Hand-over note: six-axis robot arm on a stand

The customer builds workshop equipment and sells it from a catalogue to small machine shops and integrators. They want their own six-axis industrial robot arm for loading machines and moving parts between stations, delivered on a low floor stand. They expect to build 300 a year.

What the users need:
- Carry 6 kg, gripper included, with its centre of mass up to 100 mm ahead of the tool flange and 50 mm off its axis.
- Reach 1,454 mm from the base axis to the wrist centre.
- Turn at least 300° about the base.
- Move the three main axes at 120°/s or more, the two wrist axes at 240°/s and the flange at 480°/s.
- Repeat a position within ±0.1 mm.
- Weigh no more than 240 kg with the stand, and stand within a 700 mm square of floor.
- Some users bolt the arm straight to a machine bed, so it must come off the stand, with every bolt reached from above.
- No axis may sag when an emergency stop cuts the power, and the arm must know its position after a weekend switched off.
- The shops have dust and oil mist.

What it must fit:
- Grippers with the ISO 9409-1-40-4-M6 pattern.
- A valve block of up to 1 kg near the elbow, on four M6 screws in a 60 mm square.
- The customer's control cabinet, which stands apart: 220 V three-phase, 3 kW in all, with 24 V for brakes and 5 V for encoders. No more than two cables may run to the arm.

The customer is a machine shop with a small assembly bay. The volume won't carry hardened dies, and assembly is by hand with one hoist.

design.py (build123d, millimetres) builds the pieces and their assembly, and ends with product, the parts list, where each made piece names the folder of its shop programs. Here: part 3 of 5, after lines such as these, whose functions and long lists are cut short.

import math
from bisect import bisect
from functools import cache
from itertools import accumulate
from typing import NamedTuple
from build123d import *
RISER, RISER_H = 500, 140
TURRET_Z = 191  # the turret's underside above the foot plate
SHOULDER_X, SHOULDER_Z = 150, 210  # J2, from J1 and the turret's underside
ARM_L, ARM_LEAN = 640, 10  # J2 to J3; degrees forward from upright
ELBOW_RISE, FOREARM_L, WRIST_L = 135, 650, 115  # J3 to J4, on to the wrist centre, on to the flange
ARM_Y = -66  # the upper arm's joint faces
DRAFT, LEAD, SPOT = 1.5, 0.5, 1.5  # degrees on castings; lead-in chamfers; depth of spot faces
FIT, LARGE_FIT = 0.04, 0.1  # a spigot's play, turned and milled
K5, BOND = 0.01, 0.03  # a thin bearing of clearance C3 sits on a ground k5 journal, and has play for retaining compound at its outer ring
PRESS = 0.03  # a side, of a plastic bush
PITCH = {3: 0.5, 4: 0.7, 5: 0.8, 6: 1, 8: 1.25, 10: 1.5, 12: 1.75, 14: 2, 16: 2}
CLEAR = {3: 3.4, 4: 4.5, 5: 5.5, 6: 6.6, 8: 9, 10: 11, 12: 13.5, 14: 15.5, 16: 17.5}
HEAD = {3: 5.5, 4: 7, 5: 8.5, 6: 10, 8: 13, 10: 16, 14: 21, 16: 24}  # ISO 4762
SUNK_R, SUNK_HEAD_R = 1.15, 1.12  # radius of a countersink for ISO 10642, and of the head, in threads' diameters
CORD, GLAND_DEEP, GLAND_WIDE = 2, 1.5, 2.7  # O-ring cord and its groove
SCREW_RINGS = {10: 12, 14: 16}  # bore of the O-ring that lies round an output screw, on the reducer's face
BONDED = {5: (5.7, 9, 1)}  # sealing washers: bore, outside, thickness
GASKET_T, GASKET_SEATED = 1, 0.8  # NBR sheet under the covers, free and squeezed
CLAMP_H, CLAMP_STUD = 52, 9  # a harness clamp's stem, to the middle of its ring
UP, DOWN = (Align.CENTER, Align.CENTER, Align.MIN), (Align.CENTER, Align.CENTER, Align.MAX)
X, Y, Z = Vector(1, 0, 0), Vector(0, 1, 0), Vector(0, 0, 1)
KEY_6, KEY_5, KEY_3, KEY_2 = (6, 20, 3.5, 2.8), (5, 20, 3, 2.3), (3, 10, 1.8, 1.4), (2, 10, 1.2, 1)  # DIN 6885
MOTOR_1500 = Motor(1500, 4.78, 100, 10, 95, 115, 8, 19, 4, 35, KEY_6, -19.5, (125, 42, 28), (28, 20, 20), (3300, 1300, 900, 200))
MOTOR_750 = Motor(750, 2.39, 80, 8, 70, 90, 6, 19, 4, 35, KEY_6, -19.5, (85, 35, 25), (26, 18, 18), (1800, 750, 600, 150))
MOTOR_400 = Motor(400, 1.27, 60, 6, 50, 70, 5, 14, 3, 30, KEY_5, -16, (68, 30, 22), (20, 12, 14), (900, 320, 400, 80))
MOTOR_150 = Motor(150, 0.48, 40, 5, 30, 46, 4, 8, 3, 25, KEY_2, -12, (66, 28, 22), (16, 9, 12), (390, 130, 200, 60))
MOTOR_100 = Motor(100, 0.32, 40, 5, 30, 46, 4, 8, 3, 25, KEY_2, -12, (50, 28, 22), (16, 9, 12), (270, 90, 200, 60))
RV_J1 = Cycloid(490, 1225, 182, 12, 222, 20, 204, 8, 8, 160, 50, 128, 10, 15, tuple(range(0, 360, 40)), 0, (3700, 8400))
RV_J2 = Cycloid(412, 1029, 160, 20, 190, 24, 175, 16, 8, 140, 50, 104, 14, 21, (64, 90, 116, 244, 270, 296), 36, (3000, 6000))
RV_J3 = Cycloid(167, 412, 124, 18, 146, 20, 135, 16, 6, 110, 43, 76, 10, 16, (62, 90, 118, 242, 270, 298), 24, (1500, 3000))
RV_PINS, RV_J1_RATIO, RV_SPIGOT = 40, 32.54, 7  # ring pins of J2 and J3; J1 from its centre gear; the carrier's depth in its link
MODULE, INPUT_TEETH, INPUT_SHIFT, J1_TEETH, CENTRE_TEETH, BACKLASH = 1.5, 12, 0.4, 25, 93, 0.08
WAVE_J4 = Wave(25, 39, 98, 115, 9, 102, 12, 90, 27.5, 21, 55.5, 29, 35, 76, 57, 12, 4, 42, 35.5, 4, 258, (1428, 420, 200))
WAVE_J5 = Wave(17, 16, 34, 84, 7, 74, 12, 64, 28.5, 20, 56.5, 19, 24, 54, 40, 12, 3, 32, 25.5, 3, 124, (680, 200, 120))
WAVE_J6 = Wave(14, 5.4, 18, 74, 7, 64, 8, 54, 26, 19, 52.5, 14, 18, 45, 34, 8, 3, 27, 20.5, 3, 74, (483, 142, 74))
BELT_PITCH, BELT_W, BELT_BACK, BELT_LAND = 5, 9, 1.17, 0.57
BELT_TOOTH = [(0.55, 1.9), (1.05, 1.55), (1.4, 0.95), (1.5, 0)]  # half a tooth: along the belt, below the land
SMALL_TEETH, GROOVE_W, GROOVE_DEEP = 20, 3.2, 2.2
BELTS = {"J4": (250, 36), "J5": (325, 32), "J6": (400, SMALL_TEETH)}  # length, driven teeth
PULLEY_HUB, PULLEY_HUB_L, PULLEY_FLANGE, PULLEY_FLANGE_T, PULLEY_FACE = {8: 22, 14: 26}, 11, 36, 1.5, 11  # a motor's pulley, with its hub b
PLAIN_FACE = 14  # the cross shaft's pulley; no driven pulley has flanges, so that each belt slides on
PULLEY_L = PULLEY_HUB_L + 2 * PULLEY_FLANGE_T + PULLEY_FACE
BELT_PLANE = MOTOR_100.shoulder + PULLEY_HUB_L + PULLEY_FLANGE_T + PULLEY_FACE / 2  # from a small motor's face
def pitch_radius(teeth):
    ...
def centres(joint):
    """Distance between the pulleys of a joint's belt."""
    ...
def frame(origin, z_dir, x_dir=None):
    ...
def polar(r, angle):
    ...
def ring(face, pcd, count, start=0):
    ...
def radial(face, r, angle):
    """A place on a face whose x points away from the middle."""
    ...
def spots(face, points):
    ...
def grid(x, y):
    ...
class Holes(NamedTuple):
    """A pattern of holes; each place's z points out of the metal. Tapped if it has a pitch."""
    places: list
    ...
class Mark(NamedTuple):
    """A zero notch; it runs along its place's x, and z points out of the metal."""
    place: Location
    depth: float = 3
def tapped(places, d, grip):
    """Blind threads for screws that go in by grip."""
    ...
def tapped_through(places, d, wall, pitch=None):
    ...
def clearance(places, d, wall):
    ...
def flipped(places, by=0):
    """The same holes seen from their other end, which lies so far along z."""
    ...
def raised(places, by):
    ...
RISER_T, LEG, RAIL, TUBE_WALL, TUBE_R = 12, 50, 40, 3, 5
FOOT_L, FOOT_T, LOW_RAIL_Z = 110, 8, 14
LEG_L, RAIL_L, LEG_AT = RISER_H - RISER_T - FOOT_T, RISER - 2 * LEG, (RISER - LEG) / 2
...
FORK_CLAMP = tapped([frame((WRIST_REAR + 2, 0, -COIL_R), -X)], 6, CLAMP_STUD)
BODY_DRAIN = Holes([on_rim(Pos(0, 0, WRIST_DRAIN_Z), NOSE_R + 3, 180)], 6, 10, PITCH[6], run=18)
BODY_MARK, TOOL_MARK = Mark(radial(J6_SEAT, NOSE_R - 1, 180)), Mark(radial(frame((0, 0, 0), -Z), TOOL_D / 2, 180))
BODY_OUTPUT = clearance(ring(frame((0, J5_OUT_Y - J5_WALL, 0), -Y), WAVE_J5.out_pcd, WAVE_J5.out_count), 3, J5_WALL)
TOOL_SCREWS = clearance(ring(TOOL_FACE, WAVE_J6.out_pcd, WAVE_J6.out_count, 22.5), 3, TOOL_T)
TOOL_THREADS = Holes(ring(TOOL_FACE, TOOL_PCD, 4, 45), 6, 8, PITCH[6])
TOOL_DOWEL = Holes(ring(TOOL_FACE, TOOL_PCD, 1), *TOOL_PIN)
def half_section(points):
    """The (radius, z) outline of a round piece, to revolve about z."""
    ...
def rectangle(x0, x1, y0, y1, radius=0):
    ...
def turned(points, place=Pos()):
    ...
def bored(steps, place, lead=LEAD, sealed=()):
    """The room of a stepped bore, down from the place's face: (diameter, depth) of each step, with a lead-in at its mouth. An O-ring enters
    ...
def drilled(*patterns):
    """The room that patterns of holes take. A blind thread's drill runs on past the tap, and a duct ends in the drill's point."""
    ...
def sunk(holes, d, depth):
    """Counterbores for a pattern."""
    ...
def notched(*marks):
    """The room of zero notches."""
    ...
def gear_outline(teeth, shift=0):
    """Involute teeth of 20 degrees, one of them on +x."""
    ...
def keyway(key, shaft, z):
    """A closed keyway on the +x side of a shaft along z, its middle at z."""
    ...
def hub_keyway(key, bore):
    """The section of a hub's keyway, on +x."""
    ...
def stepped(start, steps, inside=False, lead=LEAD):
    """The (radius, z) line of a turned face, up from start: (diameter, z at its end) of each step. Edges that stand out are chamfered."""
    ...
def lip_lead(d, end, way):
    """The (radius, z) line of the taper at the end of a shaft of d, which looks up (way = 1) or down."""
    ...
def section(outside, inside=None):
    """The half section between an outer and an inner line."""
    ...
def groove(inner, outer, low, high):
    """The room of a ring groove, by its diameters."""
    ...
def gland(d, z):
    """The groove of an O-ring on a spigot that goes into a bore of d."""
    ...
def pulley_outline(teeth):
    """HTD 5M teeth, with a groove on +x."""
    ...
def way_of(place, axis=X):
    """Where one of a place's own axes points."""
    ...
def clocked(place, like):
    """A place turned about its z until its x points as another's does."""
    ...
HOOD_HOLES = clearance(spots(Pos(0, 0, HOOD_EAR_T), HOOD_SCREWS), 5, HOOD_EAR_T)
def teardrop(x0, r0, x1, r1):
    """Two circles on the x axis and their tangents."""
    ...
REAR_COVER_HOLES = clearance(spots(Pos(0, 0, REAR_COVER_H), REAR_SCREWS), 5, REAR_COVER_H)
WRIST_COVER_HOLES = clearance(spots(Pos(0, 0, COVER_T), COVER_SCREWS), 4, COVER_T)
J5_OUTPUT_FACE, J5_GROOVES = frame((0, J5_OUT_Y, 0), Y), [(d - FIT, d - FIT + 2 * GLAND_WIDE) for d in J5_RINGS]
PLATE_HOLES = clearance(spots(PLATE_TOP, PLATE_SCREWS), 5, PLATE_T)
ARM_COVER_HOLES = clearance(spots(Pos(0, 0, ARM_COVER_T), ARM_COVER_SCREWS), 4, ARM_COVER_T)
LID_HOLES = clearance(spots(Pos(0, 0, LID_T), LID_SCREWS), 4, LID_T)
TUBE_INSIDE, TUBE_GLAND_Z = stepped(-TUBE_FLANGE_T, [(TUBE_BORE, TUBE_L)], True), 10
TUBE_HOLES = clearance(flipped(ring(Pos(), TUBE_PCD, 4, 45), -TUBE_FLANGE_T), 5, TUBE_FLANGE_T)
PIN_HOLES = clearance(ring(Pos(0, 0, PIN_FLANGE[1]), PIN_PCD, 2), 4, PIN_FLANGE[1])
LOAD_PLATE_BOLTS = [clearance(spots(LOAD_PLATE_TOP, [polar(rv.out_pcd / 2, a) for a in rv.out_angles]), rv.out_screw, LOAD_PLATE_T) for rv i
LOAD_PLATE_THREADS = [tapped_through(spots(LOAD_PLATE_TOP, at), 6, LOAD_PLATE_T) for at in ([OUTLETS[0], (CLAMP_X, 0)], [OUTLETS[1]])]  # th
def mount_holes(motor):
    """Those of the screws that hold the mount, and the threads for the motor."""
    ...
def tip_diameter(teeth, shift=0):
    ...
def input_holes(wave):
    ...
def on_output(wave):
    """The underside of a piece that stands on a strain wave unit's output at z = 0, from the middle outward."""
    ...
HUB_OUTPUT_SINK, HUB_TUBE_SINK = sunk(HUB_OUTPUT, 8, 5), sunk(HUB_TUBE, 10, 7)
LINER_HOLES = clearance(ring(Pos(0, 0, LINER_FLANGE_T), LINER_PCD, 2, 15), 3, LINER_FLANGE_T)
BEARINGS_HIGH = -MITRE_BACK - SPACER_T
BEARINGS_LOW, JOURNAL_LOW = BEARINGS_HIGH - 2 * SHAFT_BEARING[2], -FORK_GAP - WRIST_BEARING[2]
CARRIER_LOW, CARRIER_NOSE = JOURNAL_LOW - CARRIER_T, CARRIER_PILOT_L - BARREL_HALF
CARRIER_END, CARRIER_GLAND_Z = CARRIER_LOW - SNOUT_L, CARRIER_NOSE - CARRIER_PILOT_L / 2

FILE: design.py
CARRIER_LINES = (stepped(CARRIER_END, [(SNOUT_D, CARRIER_LOW), (CARRIER_D, JOURNAL_LOW), (WRIST_BEARING[0] + K5, -BARREL_HALF), (CARRIER_PILOT - FIT, CARRIER_NOSE)]),
                 stepped(CARRIER_END, [(SHAFT_BEARING[1], BEARINGS_HIGH), (SHAFT_BEARING[1] - 4, CARRIER_NOSE)], True))
CARRIER_HOLES = clearance(flipped(ring(Pos(), CARRIER_PCD, 6), CARRIER_LOW), 4, -BARREL_HALF - CARRIER_LOW)


def make_bearing_carrier():
    """Screwed to the wrist body, whose grease it shuts in: it holds the cross shaft's bearings and seal inside, and is the wrist's near trunnion outside."""
    with BuildPart() as carrier:
        revolve(section(*CARRIER_LINES), Axis.Z)
        add([groove(SHAFT_BEARING[1] - 1, CIRCLIP[0], BEARINGS_LOW - CIRCLIP[2], BEARINGS_LOW), gland(CARRIER_PILOT, CARRIER_GLAND_Z), *drilled(CARRIER_HOLES)], mode=Mode.SUBTRACT)
    return carrier.part


SHAFT_END, CROSS_PULLEY_Z = -MITRE_FRONT - 0.5, -FORK_SEAT - BELT_PLANE + PLAIN_FACE / 2
CROSS_KEYS = [(KEY_3, MITRE_BORE, MITRE_KEY_Z), (KEY_2, MOTOR_100.shaft, CROSS_PULLEY_Z - PLAIN_FACE / 2)]  # key, diameter, z
CROSS_OUTSIDE = stepped(CROSS_PULLEY_Z - PLAIN_FACE, [(MOTOR_100.shaft - FIT / 2, CROSS_PULLEY_Z), (SHAFT_SEAL[0], BEARINGS_LOW), (SHAFT_BEARING[0], BEARINGS_HIGH - 0.5), (MITRE_BORE - FIT / 2, SHAFT_END)], lead=0.3)
CROSS_OUTSIDE[3:5] = lip_lead(SHAFT_SEAL[0], CROSS_PULLEY_Z, -1)
SHAFT_THREAD = tapped([Pos(0, 0, SHAFT_END)], 4, 9)
STUB_SEAT = NOSE_Z - WAVE_J6.low
STUB_GLAND_Z = STUB_SEAT - STUB_SPIGOT_L / 2
STUB_OUTSIDE = stepped(STUB_SEAT - STUB_SPIGOT_L, [(WAVE_J6.bore - FIT, STUB_SEAT), (WAVE_J6.in_d, STUB_SEAT + STUB_T), (SHAFT_COLLAR, BEARINGS_HIGH), (MITRE_BORE - FIT / 2, SHAFT_END)], lead=0.3)
STUB_HOLES = clearance(ring(Pos(0, 0, STUB_SEAT + STUB_T), WAVE_J6.in_pcd, 6), 3, STUB_T)


def make_cross_shaft():
    """The lip seal's track is induction-hardened to 55 HRC and plunge-ground, free of lead."""
    with BuildPart() as shaft:
        revolve(section(CROSS_OUTSIDE), Axis.Z)
        add([*[keyway(*key) for key in CROSS_KEYS], *drilled(SHAFT_THREAD)], mode=Mode.SUBTRACT)
    return shaft.part


def make_stub_shaft():
    """Carries the J6 mitre gear, and shuts the reducer's bore."""
    with BuildPart() as shaft:
        revolve(section(STUB_OUTSIDE), Axis.Z)
        add([gland(WAVE_J6.bore, STUB_GLAND_Z), keyway(*CROSS_KEYS[0]), *drilled(SHAFT_THREAD, STUB_HOLES)], mode=Mode.SUBTRACT)
    return shaft.part


ZERO_RING_L = WAVE_J6.out - WAVE_J6.flange_t + TOOL_MARK.depth
ZERO_RING_LINES = stepped(0, [(2 * NOSE_R, ZERO_RING_T), (ZERO_SLEEVE, ZERO_RING_L)]), stepped(0, [(WAVE_J6.body + FIT, ZERO_RING_L - TOOL_MARK.depth - LEAD), (ZERO_LIP, ZERO_RING_L)], True)
ZERO_RING_HOLES = clearance(ring(Pos(0, 0, ZERO_RING_T), WAVE_J6.pcd, WAVE_J6.count, 22.5), WAVE_J6.screw, ZERO_RING_T)
RIM_MARK, LIP_MARK = Mark(radial(frame((0, 0, 0), -Z), NOSE_R - 1, 180), ZERO_RING_T + 1), Mark(radial(Pos(0, 0, ZERO_RING_L), TOOL_D / 2 - 1, 180))


def make_zero_ring():
    """Lies under the J6 case screws, clocked by a 4 mm pin in its rim's notch and the wrist body's. At J6's zero one straight key passes through its lip into the tool flange."""
    with BuildPart() as sleeve:
        revolve(section(*ZERO_RING_LINES), Axis.Z)
        add([*drilled(ZERO_RING_HOLES), *notched(RIM_MARK, LIP_MARK)], mode=Mode.SUBTRACT)
    return sleeve.part


TOOL_OUTSIDE = [*on_output(WAVE_J6)[2:], *stepped(0, [(TOOL_D, TOOL_T)])]
TOOL_INSIDE = [*on_output(WAVE_J6)[1::-1], (0, OUTPUT_RELIEF), *stepped(OUTPUT_RELIEF, [(0, TOOL_T - TOOL_RECESS[1]), (TOOL_RECESS[0], TOOL_T)], True)[1:]]
TOOL_SINK = sunk(TOOL_SCREWS, 6, 9)


def make_tool_flange():
    """Its face is ISO 9409-1-40-4-M6."""
    with BuildPart() as flange:
        revolve(section(TOOL_OUTSIDE, TOOL_INSIDE), Axis.Z)
        add([*drilled(TOOL_SCREWS, TOOL_THREADS, TOOL_DOWEL), *notched(TOOL_MARK)], mode=Mode.SUBTRACT)
        add(drilled(TOOL_SINK), mode=Mode.SUBTRACT)
    return flange.part


GAP = 0.3  # drawn between the fixed and the moving parts of a unit


def motor_holes(motor):
    return clearance(ring(Pos(0, 0, motor.plate), motor.pcd, 4 if motor.square > MOTOR_100.square else 2, 45), motor.screw, motor.plate)


def motor_thread(motor):
    return Holes([frame((0, 0, -motor.reach), -Z)], END_SCREW, 12.5, PITCH[END_SCREW], True)


def motor_section(motor):
    """The body's square, with its corners let in for the screws."""
    half, r = motor.square / 2, HEAD[motor.screw] / 2 + 1
    with BuildSketch() as sketch:
        Rectangle(motor.square, motor.square)
        with Locations(*grid(*[polar(motor.pcd / 2, 45)[0] - r + half] * 2)):
            RectangleRounded(motor.square, motor.square, r, mode=Mode.SUBTRACT)
    return sketch.face()


def plug_at(motor, encoder=False):
    """The middle of a motor's power and brake plug, or of its encoder's."""
    (stator, brake, _), (_, height, length) = motor.lengths, motor.plug
    return Vector(0, (motor.square + height) / 2, stator + brake + 2 + length / 2 if encoder else stator - 4 - length / 2)


def motor_plug(motor, encoder=False):
    width, height, length = motor.plug
    with BuildPart() as plug:
        with Locations(plug_at(motor, encoder) - Y * 3):
            Box(width, height + 6, length)
        fillet(plug.edges(), 1.5)
    return plug.part


def rotor_steps(motor):
    stator, brake, _ = motor.lengths
    journal = motor.shaft + 1.5 * motor.shoulder
    return [(motor.shaft - FIT / 2, -motor.shoulder), (journal, 2 * motor.plate), (0.5 * motor.square, stator - motor.plate), (motor.shaft, stator + brake + 6)]


@cache
def motor_parts(motor):
    """Stator, rotor, brake and encoder of a servomotor."""
    (length, brake_l, encoder_l), half = motor.lengths, motor.square / 2
    _, (journal, low), (core, high), (tail, end) = rotor_steps(motor)
    with BuildPart() as stator:
        extrude(rectangle(-half, half, -half, half, motor.plate / 2), motor.plate, dir=Z)
        extrude(motor_section(motor), length, dir=Z)
        revolve(section(stepped(1 - motor.shoulder, [(motor.pilot - FIT, 1)])), Axis.Z)
        add(motor_plug(motor))
        revolve(section(stepped(-motor.shoulder, [(journal + GAP, low - GAP), (core + 2 * GAP, high + GAP), (tail + GAP, length)], lead=0)), Axis.Z, mode=Mode.SUBTRACT)
        add(drilled(motor_holes(motor)), mode=Mode.SUBTRACT)
    with BuildPart() as rotor:
        revolve(section(stepped(-motor.reach, rotor_steps(motor), lead=0.3)), Axis.Z)
        add([keyway(motor.key, motor.shaft, motor.key_z), *(drilled(motor_thread(motor)) if motor in MOUNTS else [])], mode=Mode.SUBTRACT)
    with BuildPart() as brake:
        extrude(motor_section(motor).moved(Pos(0, 0, length)), brake_l, dir=Z)
        Cylinder((tail + GAP) / 2, 2 * end, mode=Mode.SUBTRACT)
    with BuildPart() as encoder:
        add(turned([(0, 0), (0.9 * half, 0), (0.88 * half, encoder_l, motor.plate / 2), (0, encoder_l)], Pos(0, 0, length + brake_l)))
        add(motor_plug(motor, True))
        Cylinder((tail + GAP) / 2, 2 * end + 2, mode=Mode.SUBTRACT)
    return stator.part, rotor.part, brake.part, encoder.part


def case_holes(rv):
    return clearance(flipped(ring(Pos(), rv.pcd, rv.count), -rv.flange_t), rv.screw, rv.flange_t)


def carrier_threads(rv):
    return Holes(flipped(spots(Pos(), [polar(rv.out_pcd / 2, a) for a in rv.out_angles]), -rv.out), rv.out_screw, rv.out_grip + 3, PITCH[rv.out_screw], True)


def carrier_dowel(rv):
    """The dowel is pressed into the carrier of J1, and slides into those of J2 and J3."""
    return Holes(flipped([radial(Pos(), *LINK_DOWELS[rv])], -rv.out), DOWEL if rv == RV_J1 else DOWEL + FIT, DOWEL_L / 2 + 1)


def crank_places(rv):
    """The two crank gears, in pockets of the output face."""
    return [Pos(side * MODULE * (INPUT_TEETH + rv.crank_teeth) / 2, 0, 3.5 - rv.out) * Rot(0, 0, 180 / rv.crank_teeth) for side in (-1, 1)]


CRANK_D, CRANK_L, CENTRE_HUB, CENTRE_BORE = 16, 40, 66, 50


@cache
def cycloid_parts(rv):
    """Case and carrier of a cycloidal reducer."""
    nose, top = RV_SPIGOT + 2 - rv.out, rv.pilot_l - 1
    bearings = lambda gap: [(rv.carrier - FIT + gap, -rv.flange_t + 2 - gap), (rv.carrier + 4 + gap, gap), (rv.carrier - FIT + gap, top + bool(gap))]
    with BuildPart() as case:
        revolve(section(stepped(nose, [(rv.carrier + 12, -rv.flange_t), (rv.flange, 0), (rv.pilot - FIT, rv.pilot_l)]), stepped(nose, bearings(GAP), True, 0)), Axis.Z)
        add([gland(rv.pilot, rv.pilot_l / 2), *drilled(case_holes(rv))], mode=Mode.SUBTRACT)
    with BuildPart() as carrier:
        bore = [(24, 6), (SLEEVE_D + 4, top)] if rv.crank_teeth else [(TUBE_HOLE, -10), (CENTRE_HUB + 2 * GAP, top)]
        revolve(section(stepped(-rv.out, bearings(0)), stepped(-rv.out, bore, True)), Axis.Z)
        add([gland(rv.carrier, RV_SPIGOT / 2 - rv.out), *drilled(carrier_threads(rv), carrier_dowel(rv))], mode=Mode.SUBTRACT)
        if not rv.crank_teeth:  # the grease passes down through it
            add(drilled(Holes(ring(Pos(0, 0, top), 2 * DRAIN_R, 3, DRAIN_ANGLE), 14, top + rv.out, through=True)), mode=Mode.SUBTRACT)
        for place in crank_places(rv) if rv.crank_teeth else []:
            with Locations(place * Pos(0, 0, CRANK_FACE + 2)):
                Cylinder(tip_diameter(rv.crank_teeth) / 2 + 0.5, CRANK_FACE + 6, align=DOWN, mode=Mode.SUBTRACT)
            with Locations(place):
                Cylinder((CRANK_D + GAP) / 2, CRANK_L + GAP, align=UP, mode=Mode.SUBTRACT)
    return case.part, carrier.part


def crank_gear(rv):
    with BuildPart() as gear:
        extrude(gear_outline(rv.crank_teeth, -INPUT_SHIFT), CRANK_FACE, dir=Z)
        Cylinder(CRANK_D / 2, CRANK_L, align=UP)
    return gear.part

def centre_gear():
    """Of the J1 reducer, in the turret's frame; its small gear, inside the unit, is a plain hub."""
    low, high = J1_SEAT - 10 + GAP, CENTRE_BEARING_Z + CENTRE_BEARING[2]
    with BuildPart() as gear:
        revolve(section(stepped(low, [(CENTRE_HUB, CENTRE_GEAR_Z + 1), (CENTRE_BEARING[0] + 5, CENTRE_BEARING_Z), (CENTRE_BEARING[0] + K5, high)])), Axis.Z)
        extrude(gear_outline(CENTRE_TEETH).moved(Pos(0, 0, CENTRE_GEAR_Z)), CENTRE_GEAR_FACE, dir=Z)
        Cylinder(CENTRE_BORE / 2, -2 * low, mode=Mode.SUBTRACT)
    return gear.part


def wave_holes(wave):
    """Those of the flange, and the threads in the output and in the input end."""
    return (Holes(ring(Pos(0, 0, wave.flange_t), wave.pcd, wave.count), wave.screw + 0.5, wave.flange_t, 0, True),
            tapped_through(ring(Pos(0, 0, wave.out), wave.out_pcd, wave.out_count), wave.out_screw, 1.5 * wave.out_screw),
            tapped_through(flipped(ring(Pos(), wave.in_pcd, 6), wave.low), 3, 4.5))


@cache
def wave_parts(wave):
    """Housing, output and input shaft of a hollow strain wave unit."""
    flange_holes, output_threads, input_threads = wave_holes(wave)
    with BuildPart() as housing:
        revolve(section(stepped(-wave.depth, [(wave.body - FIT / 2, 0), (wave.flange, wave.flange_t), (wave.body - FIT / 2, wave.out - 1)]),
                        stepped(-wave.depth, [(wave.shaft + 0.9, 2), (wave.out_d + 0.9, wave.out - 1)], True, 0)), Axis.Z)
        add(drilled(flange_holes), mode=Mode.SUBTRACT)
    with BuildPart() as output:
        revolve(section(stepped(2 + GAP, [(wave.out_d, wave.out)]), stepped(2 + GAP, [(wave.shaft + 0.9, wave.out - 1), (wave.shaft + 5, wave.out)], True, 0.1)), Axis.Z)
        add(drilled(output_threads), mode=Mode.SUBTRACT)
    with BuildPart() as shaft:
        revolve(section(stepped(wave.low, [(wave.in_d - FIT / 2, -wave.depth - 0.4), (wave.shaft, wave.out + 1)], lead=0.3), stepped(wave.low, [(wave.bore, wave.out + 1)], True)), Axis.Z)
        add(drilled(input_threads), mode=Mode.SUBTRACT)
    return housing.part, output.part, shaft.part


def belt_lean(joint):
    """Angle of a belt's runs, in radians."""
    return math.asin((pitch_radius(SMALL_TEETH) - pitch_radius(BELTS[joint][1])) / centres(joint))


def belt(joint):
    """Round the motor's pulley at the origin and the driven one on +x; a tooth lies where the upper run leaves the first."""
    (length, teeth), c, a = BELTS[joint], centres(joint), belt_lean(joint)
    r1, r2, run = pitch_radius(SMALL_TEETH), pitch_radius(teeth), c * math.cos(a)

    def point(s, h):  # s along the loop, h outside the pitch line
        s, wrap = s % length, r2 * (math.pi - 2 * a)
        if s < run:
            return (r1 + h) * math.sin(a) + s * math.cos(a), (r1 + h) * math.cos(a) - s * math.sin(a)
        if s < run + wrap:
            x, y = polar(r2 + h, 90 - math.degrees(a + (s - run) / r2))
            return c + x, y
        if (s := s - run - wrap) < run:
            return c + (r2 + h) * math.sin(a) - s * math.cos(a), -(r2 + h) * math.cos(a) - s * math.sin(a)
        return polar(r1 + h, math.degrees(a - (s - run) / r1) - 90)

    tooth = [(-u, depth) for u, depth in BELT_TOOTH[::-1]] + BELT_TOOTH
    inside = [point(k * BELT_PITCH + u, -BELT_LAND - depth + 0.05) for k in range(length // BELT_PITCH) for u, depth in tooth]
    with BuildPart() as loop:
        extrude(Face(teardrop(0, r1 + BELT_BACK, c, r2 + BELT_BACK).outer_wire(), [Wire.make_polygon(inside)]), BELT_W / 2, both=True)
    return loop.part


def pulley_angles(joint):
    """Where a groove of the motor's pulley, and of the driven one, meets a tooth of the belt."""
    a, teeth = belt_lean(joint), BELTS[joint][1]
    return 90 - math.degrees(a), 90 - math.degrees(a) + centres(joint) * math.cos(a) % BELT_PITCH / BELT_PITCH * 360 / teeth


SET_SCREW_Z = -PLAIN_FACE / 2  # from the face by which a pulley seats


def set_screw_hole(motor, r):
    return tapped_through([frame((r, 0, SET_SCREW_Z), X)], 4, r - motor.shaft / 2)


def set_screw_at(motor):
    """An M4 x 5, on the key of a shaft like this motor's."""
    return frame((motor.shaft / 2 - motor.key[2] + motor.key[0] + 5, 0, SET_SCREW_Z), X)


PULLEY_THREADS = {m: set_screw_hole(m, PULLEY_HUB[m.shaft] / 2) for m in (MOTOR_400, MOTOR_100)}
PLAIN_SET_SCREW = set_screw_hole(MOTOR_100, pitch_radius(SMALL_TEETH))


def small_pulley(motor):
    """Flanged, with its hub's end at z = 0 and its teeth below."""
    hub = PULLEY_HUB[motor.shaft]
    with BuildPart() as pulley:
        revolve(section(stepped(-PULLEY_L, [(PULLEY_FLANGE, PULLEY_FLANGE_T - PULLEY_L), (hub, -PULLEY_HUB_L - PULLEY_FLANGE_T), (PULLEY_FLANGE, -PULLEY_HUB_L), (hub, 0)], lead=0.3),
                        stepped(-PULLEY_L, [(motor.shaft, 0)], True, 0.3)), Axis.Z)
        with BuildSketch(Plane.XY.offset(PULLEY_FLANGE_T - PULLEY_L)):
            add(pulley_outline(SMALL_TEETH))
            Circle(hub / 2 - 1, mode=Mode.SUBTRACT)
        extrude(amount=PULLEY_FACE)
        extrude(hub_keyway(motor.key, motor.shaft), PULLEY_L, dir=-Z, mode=Mode.SUBTRACT)
        add(drilled(PULLEY_THREADS[motor]), mode=Mode.SUBTRACT)
    return pulley.part


def plain_pulley():
    """Without flanges or hub; it hangs from z = 0."""
    with BuildPart() as pulley:
        extrude(pulley_outline(SMALL_TEETH), PLAIN_FACE, dir=-Z)
        revolve(section(stepped(-PLAIN_FACE, [(MOTOR_100.shaft, 0)], True, 0.3)), Axis.Z, mode=Mode.SUBTRACT)
        extrude(hub_keyway(KEY_2, MOTOR_100.shaft), PLAIN_FACE, dir=-Z, mode=Mode.SUBTRACT)
        add(drilled(PLAIN_SET_SCREW), mode=Mode.SUBTRACT)
    return pulley.part


def mitre_gear(hand):
    """Spiral teeth, right-handed (1) or left-handed (-1), that run toward the apex at the origin; the heel of one lies on +x, and the hub below."""
    cone = MODULE * MITRE_TEETH / 2 * math.sqrt(2)  # length of the pitch cone, and radius of the spur gear on the back cone
    base, involute = cone * math.cos(math.radians(20)), lambda a: math.tan(a) - a
    inner = 1 - MITRE_FACE / cone
    on_back = lambda h: Vector((cone + h) / math.sqrt(2), 0, (h - cone) / math.sqrt(2))
    half_gap = lambda h: math.sqrt(2) * ((MODULE * math.pi / 2 + 2 * BACKLASH) / (2 * cone) - involute(math.radians(20)) + involute(math.acos(min(1, base / (cone + h)))))
    heights = [MODULE * k for k in (-1.25, -0.9, -0.4, 0.1, 0.6, 1.2)]
    corners = [on_back(h).rotate(Axis.Z, side * math.degrees(half_gap(h))) for side in (-1, 1) for h in heights[::side]]
    flat = [p * (cone / p.dot(on_back(0).normalized())) for p in corners]
    twist = lambda k: -hand * math.degrees(math.sqrt(2) * math.tan(math.radians(MITRE_SPIRAL)) * math.log(k))
    space = Solid.make_loft([Wire.make_polygon([(p * k).rotate(Axis.Z, twist(k)) for p in flat]) for k in (1.1, 1, (1 + inner) / 2, inner, inner - 0.1)])
    blank = [on_back(-2.5 * MODULE), on_back(MODULE), on_back(MODULE) * inner, on_back(-1.25 * MODULE) * inner]
    with BuildPart() as gear:
        add(turned([(MITRE_BORE / 2, -MITRE_BACK), (MITRE_BORE, -MITRE_BACK), (MITRE_BORE, blank[0].Z), *[(p.X, p.Z) for p in blank], (blank[-1].X - 1, -MITRE_FRONT), (MITRE_BORE / 2, -MITRE_FRONT)]))
        add([space.rotate(Axis.Z, (k + 0.5) * 360 / MITRE_TEETH) for k in range(MITRE_TEETH)], mode=Mode.SUBTRACT)
        extrude(hub_keyway(KEY_3, MITRE_BORE), MITRE_BACK, dir=-Z, mode=Mode.SUBTRACT)
    return gear.part


FITTING_HOLES = clearance(spots(Pos(0, 0, ELBOW_FLANGE_T), ELBOW_SCREWS), 4, ELBOW_FLANGE_T)


def fitting_flange():
    with BuildSketch() as sketch:
        Circle(CONDUIT_D / 2 + 3)
        SlotCenterToCenter(2 * ELBOW_SCREWS[0][1], 12, rotation=90)
    return sketch.face()


def swivel_fitting():
    """Flanged straight fitting, in which the conduit is held but can turn; it stands on z = 0."""
    with BuildPart() as fitting:
        extrude(fitting_flange(), ELBOW_FLANGE_T, dir=Z)
        revolve(section(stepped(0, [(CONDUIT_D + 4, SWIVEL_H - 14), (CONDUIT_D + 7, SWIVEL_H)], lead=1)), Axis.Z)
        add([bored([(CONDUIT_D + 0.4, SWIVEL_H - 8), (PORT_D, SWIVEL_H)], Pos(0, 0, SWIVEL_H)), *drilled(FITTING_HOLES)], mode=Mode.SUBTRACT)
    return fitting.part


def elbow_fitting():
    """Flanged 90 degree fitting for the conduit: it stands on z = 0, and its mouth looks along +x."""
    bend, bore, outer = ELBOW_H - 2 * ELBOW_FLANGE_T, PORT_D / 2, CONDUIT_D / 2 + 1
    with BuildPart() as fitting:
        extrude(fitting_flange(), ELBOW_FLANGE_T, dir=Z)
        Cylinder(outer + 1, ELBOW_H - bend, align=UP)
        Cylinder(bore + 0.5, ELBOW_H - bend, align=UP, mode=Mode.SUBTRACT)
        with BuildSketch(Plane.XY.offset(ELBOW_H - bend)):
            Circle(outer)
            Circle(bore, mode=Mode.SUBTRACT)
        revolve(axis=Axis((bend, 0, ELBOW_H - bend), Y), revolution_arc=90)
        socket = ELBOW_OUT - bend
        add(turned([(bore + 0.5, 0), (outer + 1, 0), (outer + 2.5, 1.5), (outer + 2.5, socket - 1), (outer + 1.5, socket), (outer - 0.8, socket), (outer - 0.8, 3), (bore + 0.5, 3)], frame((bend, 0, ELBOW_H), X)))
        add(drilled(FITTING_HOLES), mode=Mode.SUBTRACT)
    return fitting.part


def pipe_clamp(d, height):
    """A rubber-lined ring of two halves about x, on a hexagon stem with an M6 stud under z = 0."""
    r = d / 2 + 0.2
    with BuildPart() as clamp:
        with BuildSketch(Plane.YZ):
            with Locations((0, height)):
                Circle(r + 2)
                Rectangle(2 * r + 14, 5)
                Circle(r, mode=Mode.SUBTRACT)
        extrude(amount=6, both=True)
        with BuildSketch():
            RegularPolygon(5, 6, major_radius=False)
        extrude(amount=height - r - 0.5)
        Cylinder(3, CLAMP_STUD, align=DOWN)
    return clamp.part


RECEPTACLE_T, RECEPTACLE_REAR = 3.5, 14
ENCODER_PINS = (6.5, 7), (13, 13)  # insert 28-16: radius and count of each ring
INLET_FLANGE, INLET_T, INLET_BODY, INLET_REAR = (113, 43.5), 4, (93, 43, 29), 16
INLET_MODULES = [(2, 2, 4), (2, 4, 2.5), (3, 4, 1.6), (3, 4, 1.6)]  # columns, rows, contact: J2; J1 and J3; the wrist's motors; the brakes
MODULE_W = 14.6
HOLDER_D, HOLDER_L, HOLDER_NOSE, CELL, CAP_THREAD = 20, 46, 14, (14.3, 50.3), (16, 6)  # for an AA cell, IEC R6
SOCKET_L, SOCKET_REAR, M12_PLUG_L, M12_THREAD = 10, 12, 30, 7  # M12 connectors, IEC 61076-2
LUG_T, LUG_L, LUG_BARREL = 0.8, 15, 4


def power_receptacle():
    """Bulkhead housing with its locking lever and four modules of finger-safe contacts; their crimped ends lie in its back."""
    length, width, height = INLET_BODY
    with BuildPart() as socket:
        with BuildSketch():
            RectangleRounded(*INLET_FLANGE, 4)
            with Locations(*INLET_SCREWS):
                Circle(CLEAR[4] / 2, mode=Mode.SUBTRACT)
        extrude(amount=INLET_T)
        with BuildSketch():
            RectangleRounded(length, width, 5)
        extrude(amount=height)
        with BuildSketch(Plane.XY.offset(height)):
            RectangleRounded(length - 8, width - 7, 2)
        extrude(amount=-10, mode=Mode.SUBTRACT)
        with BuildSketch(Plane.XY.offset(-INLET_REAR)):
            RectangleRounded(INLET_CUT[0] - 2, INLET_CUT[1] - 1, 2)
        extrude(amount=INLET_REAR)
        with BuildSketch(Plane.XY.offset(height - 10)):
            for k, (columns, rows, contact) in enumerate(INLET_MODULES):
                with Locations(((k - 1.5) * MODULE_W, 0)):
                    Rectangle(MODULE_W - 0.6, 32)
                    with GridLocations(12 / columns, 28 / rows, columns, rows):
                        Circle(contact / 2, mode=Mode.SUBTRACT)
        extrude(amount=12)
        with BuildSketch(Plane.XY.offset(height - 13)):  # the lever
            with Locations((0, -10)):
                RectangleRounded(length + 3, width + 4, 6)
            RectangleRounded(length - 1, width - 1, 5, mode=Mode.SUBTRACT)
            with Locations((0, -width / 2)):
                Rectangle(length - 1, 16, mode=Mode.SUBTRACT)
        extrude(amount=8)
    return socket.part


def encoder_receptacle():
    """Box mount, shell 28, with its key; the pins' solder cups lie in its back."""
    with BuildPart() as socket:
        with BuildSketch():
            RectangleRounded(RECEPTACLE_FLANGE, RECEPTACLE_FLANGE, 5)
            with Locations(*grid(RECEPTACLE_PITCH / 2, RECEPTACLE_PITCH / 2)):
                Circle(RECEPTACLE_HOLE / 2, mode=Mode.SUBTRACT)
        extrude(amount=RECEPTACLE_T)
        revolve(section(stepped(-RECEPTACLE_REAR, [(RECEPTACLE_D - 1, 1), (44.4, 22)]), [(0, -RECEPTACLE_REAR), (0, 7), (18.5, 7), (18.5, 22)]), Axis.Z)
        with Locations((0, 18, 7)):
            Box(3, 3, 14, align=UP)
        with BuildSketch(Plane.XY.offset(7)):
            for r, count in ENCODER_PINS:
                with PolarLocations(r, count, 15):
                    Circle(0.8)
        extrude(amount=9)
    return socket.part


CELL_Z = HOLDER_NOSE - CAP_THREAD[1] - CELL[1]
CAP_SEAT = Holes([Pos(0, 0, HOLDER_NOSE)], CAP_THREAD[0], CAP_THREAD[1] + 2, 1, True)


def cell_holder():
    """Screwed into the connector plate from outside; the cell comes out at the front."""
    with BuildPart() as holder:
        revolve(section(stepped(-HOLDER_L, [(HOLDER_D - 2, -8), (HOLDER_D, 0), (HOLDER_D + 2, HOLDER_NOSE)])), Axis.Z)
        with BuildSketch():
            RegularPolygon(HOLDER_D / 2 + 1.5, 6, major_radius=False)
        extrude(amount=3)
        add(bored([(CAP_SEAT.d, CAP_SEAT.depth), (CELL[0] + 0.7, HOLDER_NOSE - CELL_Z)], Pos(0, 0, HOLDER_NOSE), 0), mode=Mode.SUBTRACT)
    return holder.part


def cell_cap():
    return turned([(0, -CAP_THREAD[1]), *stepped(-CAP_THREAD[1], [(CAP_THREAD[0], 0), (HOLDER_D + 2, 7)]), (0, 7)])


def cell():
    return turned([(0, 0), *stepped(0, [(CELL[0], CELL[1] - 1.2), (5.1, CELL[1])], lead=0.4), (0, CELL[1])])


SOCKET_THREAD = Holes([Pos(0, 0, SOCKET_L)], 12, M12_THREAD + 1, 1, True)


def panel_socket():
    """M12 socket on an M16 x 1.5 panel thread."""
    with BuildPart() as socket:
        add(on_hexagon([(8, -SOCKET_REAR), (8, 0), (7.5, 1), (7.5, SOCKET_L)], 18, 4))
        add(drilled(SOCKET_THREAD), mode=Mode.SUBTRACT)
    return socket.part


def cable_plug():
    """M12 plug; its coupling ring seats on z = 0."""
    return turned([(0, -M12_THREAD), *stepped(-M12_THREAD, [(12, 0), (15, 10)]), (6.5, 10), (6.5, 22), (4, M12_PLUG_L), (0, M12_PLUG_L)])


def earth_lug():
    """Ring terminal for M4; its crimped barrel looks along -x."""
    with BuildPart() as lug:
        with BuildSketch():
            Circle(4)
            Rectangle(LUG_L - 6, 3, align=(Align.MAX, Align.CENTER))
            Circle(2.15, mode=Mode.SUBTRACT)
        extrude(amount=LUG_T)
        add(groove(LUG_BARREL - 2 * LUG_T, LUG_BARREL, 0, 8).moved(frame((-LUG_L, 0, LUG_BARREL / 2 + 0.1), X)))
    return lug.part


# ================================================================ standard parts
BUTTON = {3: (5.7, 1.65, 2), 4: (7.6, 2.2, 2.5), 5: (9.5, 2.75, 3), 6: (10.5, 3.3, 4)}  # ISO 7380: head, its height, key
KEY, SUNK_KEY = {3: 2.5, 4: 3, 5: 4, 6: 5, 8: 6, 10: 8, 14: 12, 16: 14}, {4: 2.5, 12: 8}


@cache
def screw(standard, d, length):
    """ISO 4762 cap, ISO 7380 button, ISO 10642 countersunk or ISO 4026 set screw."""
    shank = [(0, -length), (d / 2 - 0.1 * d, -length), (d / 2, 0.1 * d - length), (d / 2, 0)]
    if standard == "ISO4762":
        head, height, key = [(HEAD[d] / 2, 0), (HEAD[d] / 2, 0.9 * d), (HEAD[d] / 2 - 0.1 * d, d)], d, KEY[d]
    elif standard == "ISO7380":
        across, height, key = BUTTON[d]
        head = [(across / 2, 0), (across / 2, 0.2 * height), (0.38 * across, 0.7 * height), (0.22 * across, height)]
    elif standard == "ISO10642":
        shank, head, height, key = [*shank[:-1], (d / 2, -0.62 * d)], [(SUNK_HEAD_R * d, 0)], 0, SUNK_KEY[d]
    else:
        head, height, key = [], 0, d / 2
    with BuildPart() as part:
        revolve(half_section([*shank, *head, (0, height)]), Axis.Z)
        with BuildSketch(Plane.XY.offset(height)):
            RegularPolygon(key / 2, 6, major_radius=False)
        extrude(amount=-0.45 * d, mode=Mode.SUBTRACT)
    return part.part


def washer(bore, outer, thickness):
    return groove(bore, outer, 0, thickness)


def dowel(d=DOWEL, length=DOWEL_L):
    return turned([(0, 0), *stepped(0, [(d, length)], lead=d / 10), (0, length)])


def o_ring(bore):
    with BuildPart() as seal:
        Torus((bore + CORD) / 2, CORD / 2)
    return seal.part


def lip_seal(shaft, outer, width):
    """Its closed side lies on z = 0; the lip looks up, to the grease."""
    r, h = shaft / 2, (outer - shaft) / 2
    shell = [(0.93, 0), (1, 0.1), (1, 0.9), (0.93, 1), (0.76, 1), (0.72, 0.95), (0.72, 0.28)]
    lip = [(0.3, 0.28), (0.25, 0.42), (0.41, 0.6), (0.36, 0.88), (0.3, 0.95), (0.23, 0.95), (0, 0.72), (0.205, 0.28), (0.22, 0)]
    return turned([*[(r + a * h, b * width) for a, b in shell], *[(r + a * width, b * width) for a, b in lip]])


def bearing_rings(bore, outer, width):
    """Inner ring, and outer ring with its balls and seals."""
    split = bore + 0.32 * (outer - bore)
    ring_of = lambda a, b: turned([*stepped(0, [(b, width)], lead=0.3), *stepped(0, [(a, width)], True, 0.3)[::-1]])
    return ring_of(bore, split), ring_of(split + 2 * GAP, outer)


def circlip():
    """DIN 472, sprung into its groove."""
    r = CIRCLIP[0] / 2
    with BuildPart() as clip:
        with BuildSketch():
            Circle(r)
            with Locations((0, -0.5)):
                Circle(r - 2.3, mode=Mode.SUBTRACT)
            with Locations(*[polar(r - 2.5, -90 + side * 25) for side in (-1, 1)]):
                Circle(2.2)
                Circle(1, mode=Mode.SUBTRACT)
            Rectangle(5.3, 2 * r, align=(Align.CENTER, Align.MAX), mode=Mode.SUBTRACT)
        extrude(amount=CIRCLIP[1])
    return clip.part


def parallel_key(key):
    with BuildPart() as part:
        with BuildSketch():
            SlotOverall(key[1], key[0])
        extrude(amount=key[0])
    return part.part


def in_keyway(key, shaft, z):
    return frame((shaft / 2 - key[2], 0, z), X, Z)


def on_hexagon(points, across, height, bore=0):
    """A turned fitting with a hexagon that stands on z = 0."""
    with BuildPart() as part:
        revolve(half_section([(bore / 2, points[0][1]), *points, (bore / 2, points[-1][1])]), Axis.Z)
        with BuildSketch():
            RegularPolygon(across / 2, 6, major_radius=False)
            if bore:
                Circle(bore / 2, mode=Mode.SUBTRACT)
        extrude(amount=height)
    return part.part


NIPPLE_THREAD, GLAND_L, GLAND_STUD, GLAND_HOLES, PLUG_L = 5.5, 28, 10, ((-5, 8.4), (6, 5.4)), 10


def grease_nipple():
    return on_hexagon([(3, -NIPPLE_THREAD), (3, 3), (2.45, 4.4), (2.45, 5.8), (3.25, 6.8), (3.25, 7.9), (1.6, 10.5)], 7, 3)


def cable_gland():
    """Of two halves, which close round a power and an encoder cable that have their plugs on."""
    r = GLAND_THREAD / 2
    with BuildPart() as body:
        add(on_hexagon([(r, -GLAND_STUD), (r, 1), (r - 0.5, 1), (r - 0.5, 8), (r + 2.5, 8), (r + 2.5, 21), (r + 1.5, 24), (r - 3, GLAND_L)], 36, 5))
        for x, d in GLAND_HOLES:
            with Locations((x, 0)):
                Cylinder(d / 2, 3 * GLAND_L, mode=Mode.SUBTRACT)
    return body.part


def taper_plug(d):
    """DIN 906; it hangs from z = 0."""
    with BuildPart() as plug:
        revolve(section(stepped(-PLUG_L, [(d, 0)])), Axis.Z)
        with BuildSketch():
            RegularPolygon(d / 4, 6, major_radius=False)
        extrude(amount=-5, mode=Mode.SUBTRACT)
    return plug.part


def weld_nut():
    """It stands on z = 0, and its pilot enters the plate below."""
    (pilot, depth), (across, height) = WELD_NUT_PILOT, WELD_NUT
    return on_hexagon([(pilot / 2, -depth), (pilot / 2, height)], across, height, FOOT_BOLT)


def eye_bolt():
    """DIN 580, M12."""
    d, length = EYE_THREAD
    with BuildPart() as bolt:
        with Locations(frame((0, 0, 26), Y)):
            Torus(21, 6)
        split(bisect_by=Plane.XY.offset(1))
        add(turned([(0, -length), (d / 2 - 1, -length), (d / 2, 1 - length), (d / 2, 0), (15, 0), (15, 3), (8, 10), (0, 10)]))
    return bolt.part


def tube_bush():
    """Lines a mouth of the cable tube, with a round lip that stands on z = 0."""
    bore, outer, lip = BUSH_BORE / 2, TUBE_BORE / 2 + PRESS, BUSH_LIP_D / 2
    return turned([(bore + 1, -BUSH_L), (outer - 0.5, -BUSH_L), (outer, 1 - BUSH_L), (outer, 0), (lip, 0), (lip, BUSH_LIP, 0.8), (bore, BUSH_LIP, 3), (bore, 3 - BUSH_L)])


def standoff():
    return on_hexagon([(2, 0), (2, STANDOFF_L)], 5.5, STANDOFF_L, 3)


def buffer(stop):
    """A polyurethane cylinder with a stud."""
    return turned([(0, -BUFFER_STUD), (BUFFER_THREAD / 2, -BUFFER_STUD), (BUFFER_THREAD / 2, 0), (stop.buffer / 2, 0), (stop.buffer / 2, stop.buffer, 3), (0, stop.buffer)])


# ================================================================ where the pieces lie
FOOT = Pos(0, 0, RISER_H)
BASE = FOOT * FOOT_TOP
TURRET = BASE * Pos(0, 0, TURRET_Z)
J2_AT = TURRET.position + Vector(SHOULDER_X, 0, SHOULDER_Z)
ARM_WAY = Vector(math.sin(math.radians(ARM_LEAN)), 0, math.cos(math.radians(ARM_LEAN)))
J3_AT = J2_AT + ARM_WAY * ARM_L
ARM = frame(J2_AT + Y * ARM_Y, -Y, ARM_WAY)
ELBOW = Pos(J3_AT)
WRIST = ELBOW * Pos(FOREARM_L, 0, ELBOW_RISE)
OVER = Rot(180, 0, 0)

RISER_PLATE, CORNERS = Pos(0, 0, RISER_H - RISER_T), grid(LEG_AT, LEG_AT)
RAILS = [Rot(0, 0, turn) * frame((-RAIL_L / 2, -LEG_AT, z + RAIL / 2), X) for z in (LOW_RAIL_Z, RISER_H - RISER_T - RAIL) for turn in (0, 90, 180, 270)]
GASKETS = {"Plate gasket": [BASE * SOCKET_FACE], "Hood gasket": [TURRET * Pos(0, 0, TURRET_H)], "Arm gasket": [ARM * ARM_COVER_SEAT], "Rear gasket": [ELBOW * REAR_FACE],
           "Wrist gasket": [WRIST * face for face in COVER_FACES]}
PLATE, HOOD, ARM_COVER_AT, REAR, *COVERS = [seat * Pos(0, 0, GASKET_SEATED) for seats in GASKETS.values() for seat in seats]
BOARD = PLATE * Pos(*BOARD_AT, -STANDOFF_L) * OVER
TUBE, LID, PIN = BASE * Pos(0, 0, BOLT_SEAT_Z), ELBOW * LID_FACE, TURRET * PIN_AT
INLET, RECEPTACLE, HOLDER = PLATE * PLATE_TOP * Pos(*INLET_AT), PLATE * PLATE_TOP * Pos(*RECEPTACLE_AT), PLATE * PLATE_CELL.places[0]
BUSHES = [TUBE * Pos(0, 0, -TUBE_FLANGE_T) * OVER, TUBE * Pos(0, 0, TUBE_L)]
LOAD_PLATES_AT = [ARM * floor for floor in ARM_FLOORS]
PORTS = [TURRET * TURRET_PORT, *[ARM * port for port in ARM_PORTS], ELBOW * ELBOW_PORT]

CYCLOIDS = {"J1": RV_J1, "J2": RV_J2, "J3": RV_J3}
CASES = {"J1": TURRET * J1_SEAT_FACE * Rot(0, 0, 180 / RV_J1.count), "J2": TURRET * J2_SEAT, "J3": ELBOW * J3_SEAT}
CARRIERS = {"J1": TURRET * J1_SEAT_FACE, "J2": clocked(CASES["J2"], ARM), "J3": clocked(CASES["J3"], ARM)}
MOUNTS_AT = {"J1": TURRET * J1_MOUNT, "J2": TURRET * J2_MOUNT, "J3": ELBOW * J3_MOUNT}
WAVES = {"J4": WAVE_J4, "J5": WAVE_J5, "J6": WAVE_J6}
WAVES_AT = {"J4": ELBOW * J4_SEAT, "J5": WRIST * J5_SEAT, "J6": WRIST * J6_SEAT * Rot(0, 0, 180 / WAVE_J6.count)}
J4_HUB, TOOL = WAVES_AT["J4"] * Pos(0, 0, WAVE_J4.out), WRIST * J6_SEAT * Pos(0, 0, WAVE_J6.out)
ZERO_RING = WRIST * J6_SEAT * Pos(0, 0, WAVE_J6.flange_t)
FOREARM, LINER = J4_HUB * Pos(0, 0, J4_HUB_T), J4_HUB * HUB_FACE

MOTORS = {"J1": MOTOR_750, "J2": MOTOR_1500, "J3": MOTOR_750, "J4": MOTOR_400, "J5": MOTOR_150, "J6": MOTOR_100}
STATORS = {**{j: at * Pos(0, 0, MOUNT_T) for j, at in MOUNTS_AT.items()}, "J4": ELBOW * J4_MOTOR, "J5": WRIST * J5_MOTOR, "J6": WRIST * J6_MOTOR}
BELTS_AT = {j: STATORS[j] * Pos(0, 0, -BELT_PLANE) * Rot(0, 0, 180 * (j == "J6")) for j in BELTS}
DRIVEN = {j: at * Pos(centres(j), 0) * Rot(0, 0, pulley_angles(j)[1]) for j, at in BELTS_AT.items()}
ROTORS = {**{j: clocked(STATORS[j], CARRIERS[j]) for j in CYCLOIDS}, **{j: clocked(STATORS[j], at * Rot(0, 0, pulley_angles(j)[0])) for j, at in BELTS_AT.items()}}
TRUNNION = WRIST * frame((0, 0, 0), Y)
CROSS = clocked(TRUNNION, DRIVEN["J6"])
MESH_ANGLE = math.degrees(math.atan2(-way_of(CROSS).X, -way_of(CROSS).Z))  # of the cross shaft's key, from the mitre gears' mesh
STUB = WRIST * Rot(0, 0, 180 / MITRE_TEETH - 90 - MESH_ANGLE)
INPUTS = {"J4": clocked(WAVES_AT["J4"], DRIVEN["J4"]), "J5": clocked(WAVES_AT["J5"], DRIVEN["J5"]), "J6": clocked(WAVES_AT["J6"], STUB)}
LARGE_PULLEYS = {j: INPUTS[j] * Pos(0, 0, WAVES[j].low) for j in ("J4", "J5")}
SMALL_PULLEYS, CROSS_PULLEY = {j: ROTORS[j] * Pos(0, 0, -MOTORS[j].shoulder) for j in BELTS}, CROSS * Pos(0, 0, CROSS_PULLEY_Z)
SLEEVES = {j: ROTORS[j] * Pos(0, 0, -MOTORS[j].shoulder) for j in CYCLOIDS}
GEAR_ENDS = [at * Pos(0, 0, -MITRE_FRONT) for at in (CROSS, STUB)]
SHAFT_BEARINGS = [TRUNNION * Pos(0, 0, BEARINGS_HIGH - k * SHAFT_BEARING[2]) for k in (1, 2)]
WASHER_T = {4: 0.8, 5: 1, 16: 3}  # ISO 7089


def on(place, holes, by=0):
    """Where the screws' heads bear over a piece's holes."""
    return [place * p for p in raised(holes.places, by)]


PLATE_WASHERS = [WRIST * p for slots in PLATE_SLOTS.values() for p in flipped(slots, -MOTOR_PLATE_T)]
BRACKET_WASHERS = on(ELBOW, ELBOW_BRACKET, BRACKET_T)
EARTHS = on(BASE, BASE_EARTH) + on(ARM, ARM_EARTH)

GLANDS, WRIST_SOCKETS = on(TURRET, TURRET_GLAND) + on(ELBOW, ELBOW_GLAND), on(ELBOW, ELBOW_PLUGS)
NIPPLES = [on(TURRET, TURRET_GREASE)[0], *on(TURRET, TURRET_INLET), *on(ELBOW, ELBOW_INLET)]
BUFFERS = {"Buffer": (J2_STOP, on(ARM, ARM_BUFFERS[0])), "Elbow buffer": (J3_STOP, on(ARM, ARM_BUFFERS[1]))}
CONDUIT_Z = PORT_PAD + ELBOW_H
CLAMPS = {  # name: what it grips, the stem's height, places
    "Conduit clamp": (CONDUIT_D, CONDUIT_Z - POCKET_FLOOR - LOAD_PLATE_T, on(LOAD_PLATES_AT[0], LOAD_PLATE_THREADS[0])[1:]),
    "Harness clamp": (24, CLAMP_H, on(BASE, BASE_CLAMP)),
    "Trunk clamp": (19, CLAMP_H, on(TURRET, TURRET_CLAMPS)[:1]),
    "Branch clamp": (15, CLAMP_H, on(TURRET, TURRET_CLAMPS)[1:]),
    "Arm clamp": (19, ARM_BOSS_Z - ARM_RUN_Z, on(ARM, ARM_CLAMP)),
    "Elbow clamp": (19, -PLUG_RIB_X - PLUG_RIB_T, on(ELBOW, ELBOW_TRUNK)),
    "Wrist clamp": (12, CLAMP_H, on(ELBOW, ELBOW_CLAMP) + on(WRIST, FORK_CLAMP)),
}
SEALED = {  # lightly drawn screws whose holes lead to the grease, each on a bonded seal. name: thread, length, seats
    "Pinion": (END_SCREW, 25, flipped([SLEEVES["J1"]], PINION_SINK[1] - PINION_L)),
    "Input gear": (END_SCREW, 80, flipped([SLEEVES["J2"], SLEEVES["J3"]], -INPUT_L)),
}
# Every screw goes in with threadlocker, which also seals the vent screws and plugs. The output screws of J2 and J3 are drawn up to 55 kN (M14) and 30 kN (M10)
# on degreased faces: friction alone holds 2570 and 1030 N m. Their heads bear straight on the C45 load plates, with 420 MPa at most, and these put
# under 100 MPa on the arm; the O-rings that keep the grease from them lie in seats of their own, outside the preload's path.
CAP, BUTTON_HEAD, SUNK_HEAD, SET = "ISO4762", "ISO7380", "ISO10642", "ISO4026"
SCREWS = {  # name: standard, thread, length, places
    "Foot bolt": (CAP, FOOT_BOLT, 45, on(FOOT, FOOT_HOLES, WASHER_T[FOOT_BOLT])),
    "Foot screw": (SUNK_HEAD, FOOT_SCREW, 35, on(FOOT, FOOT_SCREWS, (SUNK_HEAD_R - SUNK_R) * FOOT_SCREW)),
    "J1 carrier screw": (CAP, RV_J1.out_screw, 35, on(BASE, BASE_CARRIER)),
    "J2 output screw": (CAP, RV_J2.out_screw, 50, on(LOAD_PLATES_AT[0], LOAD_PLATE_BOLTS[0])),
    "J3 output screw": (CAP, RV_J3.out_screw, 45, on(LOAD_PLATES_AT[1], LOAD_PLATE_BOLTS[1])),
    **{f"{name} screw": (CAP, d, length, raised(seats, BONDED[d][2])) for name, (d, length, seats) in SEALED.items()},
    "Tube screw": (CAP, 5, 16, on(TUBE, TUBE_HOLES)),
    "Deck plug": (BUTTON_HEAD, 6, 10, on(BASE, BASE_HOLDS)),
    "Stop pin screw": (CAP, 4, 12, on(PIN, PIN_HOLES)),
    "Ledge screw": (CAP, TURRET_LEDGE.d, 12, on(TURRET, TURRET_LEDGE)),
    "Plate screw": (BUTTON_HEAD, 5, 12, on(PLATE, PLATE_HOLES)),
    "Receptacle screw": (CAP, 3, 8, on(PLATE, PLATE_FLANGE, RECEPTACLE_T)),
    "Inlet screw": (CAP, 4, 8, on(PLATE, PLATE_INLET, INLET_T)),
    "Earth screw": (CAP, 4, 8, raised(EARTHS, LUG_T + WASHER_T[4])),
    "Standoff screw": (BUTTON_HEAD, 3, 8, on(PLATE, PLATE_STANDOFFS)),
    "Board screw": (BUTTON_HEAD, 3, 6, spots(BOARD * Pos(0, 0, BOARD_T), BOARD_HOLES)),
    "J1 case screw": (CAP, 8, 35, on(CASES["J1"], case_holes(RV_J1))),
    "J2 case screw": (CAP, 8, 40, on(CASES["J2"], case_holes(RV_J2))),
    "J3 case screw": (CAP, 6, 35, on(CASES["J3"], case_holes(RV_J3))),
    **{f"{j} mount screw": (CAP, 6, 25, on(at, mount_holes(MOTORS[j])[0])) for j, at in MOUNTS_AT.items()},
    **{f"{j} motor screw": (CAP, m.screw, 20 if m in MOUNTS else 10, on(STATORS[j], motor_holes(m))) for j, m in MOTORS.items()},
    "Vent screw": (CAP, 6, 8, [on(TURRET, TURRET_GREASE)[1], *[on(at, holes)[0] for at, holes in zip(LOAD_PLATES_AT, LOAD_PLATE_THREADS)]]),
    "Grease plug": (SET, 6, 6, on(WRIST, BODY_DRAIN, -2)),
    "Hood screw": (BUTTON_HEAD, 5, 12, on(HOOD, HOOD_HOLES)),
    "Fitting screw": (CAP, 4, 12, [p for port in PORTS for p in on(port, FITTING_HOLES)]),
    "Arm cover screw": (BUTTON_HEAD, 4, 10, on(ARM_COVER_AT, ARM_COVER_HOLES)),
    "Rear cover screw": (CAP, 5, 25, on(REAR, REAR_COVER_HOLES, REAR_COVER_SEAT - REAR_COVER_H)),
    "Lid screw": (SUNK_HEAD, 4, 12, on(LID, LID_HOLES)),
    "Pad plug": (BUTTON_HEAD, 6, 6, on(LID, LID_PAD)),
    "Bracket screw": (CAP, 5, 12, raised(BRACKET_WASHERS, WASHER_T[5])),
    "J4 case screw": (CAP, WAVE_J4.screw, 16, on(WAVES_AT["J4"], wave_holes(WAVE_J4)[0])),
    "J5 case screw": (CAP, WAVE_J5.screw, 12, flipped(on(WAVES_AT["J5"], wave_holes(WAVE_J5)[0]), -WAVE_J5.flange_t)),
    "J6 case screw": (CAP, WAVE_J6.screw, 16, on(ZERO_RING, ZERO_RING_HOLES)),
    **{f"{j} pulley screw": (CAP, 3, 8, on(at, input_holes(WAVES[j]))) for j, at in LARGE_PULLEYS.items()},
    "Pulley set screw": (SET, 4, 5, [*[at * set_screw_at(MOTORS[j]) for j, at in SMALL_PULLEYS.items()], CROSS_PULLEY * set_screw_at(MOTOR_100)]),
    "J4 output screw": (CAP, 4, 16, on(J4_HUB, HUB_OUTPUT, -HUB_OUTPUT_SINK.depth)),
    "Hub screw": (CAP, 5, 16, on(J4_HUB, HUB_TUBE, -HUB_TUBE_SINK.depth)),
    "Liner screw": (CAP, 3, 8, on(LINER, LINER_HOLES)),
    "Collar screw": (CAP, 5, 20, on(FOREARM, FORE_FRONT)),
    "Motor plate screw": (CAP, 4, 12, raised(PLATE_WASHERS, WASHER_T[4])),
    "Wrist cover screw": (BUTTON_HEAD, 4, 10, [p for at in COVERS for p in on(at, WRIST_COVER_HOLES)]),
    "Trunnion screw": (CAP, 4, 25, on(TRUNNION, CARRIER_HOLES)),
    "J5 output screw": (CAP, 3, 10, on(WRIST, BODY_OUTPUT)),
    "Stub screw": (CAP, 3, 8, on(STUB, STUB_HOLES)),
    "Mitre screw": (BUTTON_HEAD, 4, 10, raised(GEAR_ENDS, 1)),
    "Flange screw": (CAP, 3, 10, on(TOOL, TOOL_SCREWS, -TOOL_SINK.depth)),
}
SPIGOT_RINGS = {  # name: the bore that it seals, places
    **{f"{j} case O-ring": (rv.pilot, [CASES[j] * Pos(0, 0, rv.pilot_l / 2)]) for j, rv in CYCLOIDS.items()},
    **{f"{j} carrier O-ring": (rv.carrier, [CARRIERS[j] * Pos(0, 0, RV_SPIGOT / 2 - rv.out)]) for j, rv in CYCLOIDS.items()},
    "Mount O-ring": (MOUNT_SPIGOT, raised(MOUNTS_AT.values(), -MOUNT_SPIGOT_L / 2)),
    "Tube O-ring": (TUBE_D, [TUBE * Pos(0, 0, TUBE_GLAND_Z)]),
    "Trunnion O-ring": (CARRIER_PILOT, [TRUNNION * Pos(0, 0, CARRIER_GLAND_Z)]),
    "Stub O-ring": (WAVE_J6.bore, [STUB * Pos(0, 0, STUB_GLAND_Z)]),
}
ON_FLOOR = CORD / 2 - GLAND_DEEP  # the middle of an O-ring in a face's groove
O_RINGS = {  # name: its own bore, places
    **{name: (d - 2 * GLAND_DEEP, places) for name, (d, places) in SPIGOT_RINGS.items()},
    **{f"{j} screw O-ring": (SCREW_RINGS[CYCLOIDS[j].out_screw], on(link, seats, ON_FLOOR)) for j, link, seats in zip(CYCLOIDS, (BASE, ARM, ARM), (BASE_RINGS, *ARM_RINGS))},
    **{f"J5 {side} O-ring": (bore, [WRIST * J5_OUTPUT_FACE * Pos(0, 0, ON_FLOOR)]) for side, bore in zip(("inner", "outer"), J5_RINGS)},
    "J6 case O-ring": (WAVE_J6.body, [WRIST * J6_SEAT * Pos(0, 0, ON_FLOOR)]),
}


def screws(name):
    return [at * screw(*SCREWS[name][:3]) for at in SCREWS[name][3]]


def bonded_seals(name):
    d, _, seats = SEALED[name]
    return [at * washer(*BONDED[d]) for at in seats]


def clamps(name):
    d, height, places = CLAMPS[name]
    return [at * pipe_clamp(d, height) for at in places]


def buffers(name):
    stop, places = BUFFERS[name]
    return [at * buffer(stop) for at in places]


def o_rings(name):
    return [at * o_ring(O_RINGS[name][0]) for at in O_RINGS[name][1]]


# ================================================================ harness
def carried(stations, slot):
    """One cable of a bundle: the bundle's stations (body, point, direction), moved across it to the cable's slot."""
    last, out = Vector(stations[0][2]).normalized(), []
    side = Y if abs(last.X) > 0.5 else X
    for body, point, way in stations:
        way = Vector(way).normalized()
        if (axis := last.cross(way)).length > 1e-6:
            side = side.rotate(Axis((0, 0, 0), axis), last.get_angle(way))
        out.append((body, Vector(point) + side * slot[0] + way.cross(side) * slot[1], way))
        last = way
    return out


def station(body, place, point, way):
    return body, (place * Pos(point)).position, way_of(place, Vector(way))


def backward(stations):
    return [(body, point, -Vector(way)) for body, point, way in stations[::-1]]


def through_swivel(body, port):
    """From a link's wall to the mouth of its conduit fitting."""
    return [station(body, port, (0, 0, z), Z) for z in (0, SWIVEL_H)]


def through_clamp(body, name, k=0):
    _, height, places = CLAMPS[name]
    return [station(body, places[k], (x, 0, height), X) for x in (-8, 8)]


def through_gland(body, place, encoder):
    return [station(body, place, (GLAND_HOLES[encoder][0], 0, z), Z) for z in (-GLAND_STUD - 2, GLAND_L)]


def coil():
    """The wrist's cables from the liner to their clamp: J4 winds them a turn tighter or slacker, between 22 and 33 mm of radius."""
    end, quarters = WRIST_REAR + 2 - CLAMP_H, 4 * COIL_TURNS
    return [station("forearm", WRIST * Rot(90 * k, 0, 0), (end + COIL_PITCH * k / 4, 0, -COIL_R), (COIL_PITCH / (2 * math.pi), COIL_R, 0)) for k in range(-quarters, -1)]


# Both conduits stand out toward the near side, and turn in their fittings. That of J2 is 580 long up to its clamp, and that of J3 is 540:
# with these lengths each can keep a radius of three diameters through its joint's range.
ELBOW_BEND = ELBOW_H - 2 * ELBOW_FLANGE_T
INTO_ARM = backward([station("upper arm", PORTS[1], p, w) for p, w in (((0, 0, 0), Z), ((0, 0, ELBOW_H - ELBOW_BEND), Z), ((ELBOW_BEND, 0, ELBOW_H), X), ((ELBOW_OUT, 0, ELBOW_H), X))])
LOWER_CONDUIT = [through_swivel("turret", PORTS[0])[1], ("turret", (8, -300, 406), (0.2, -1, 0)), ("turret", (85, -375, 414), (1, -0.05, 0.1)), ("turret", (152, -330, 442), (0.4, 0.8, 0.4)),
                 ("upper arm", (155, -218, 490), (-0.1, 0.9, 0.45)), through_clamp("upper arm", "Conduit clamp")[0], INTO_ARM[0]]
ARCH_Y, ARCH_TOP = -225, -344  # where the upper conduit begins to turn, and its crown
UPPER_CONDUIT = [through_swivel("upper arm", PORTS[2])[1], station("upper arm", PORTS[2], (0, 0, PORTS[2].position.Y - ARCH_Y), Z),
                 ("elbow", (PORTS[2].position + PORTS[3].position).project_to_plane(Plane.XZ) / 2 + Y * ARCH_TOP, (PORTS[3].position - PORTS[2].position).project_to_plane(Plane.XZ)),
                 station("elbow", PORTS[3], (0, 0, PORTS[3].position.Y - ARCH_Y), -Z), *backward(through_swivel("elbow", PORTS[3]))[:1]]
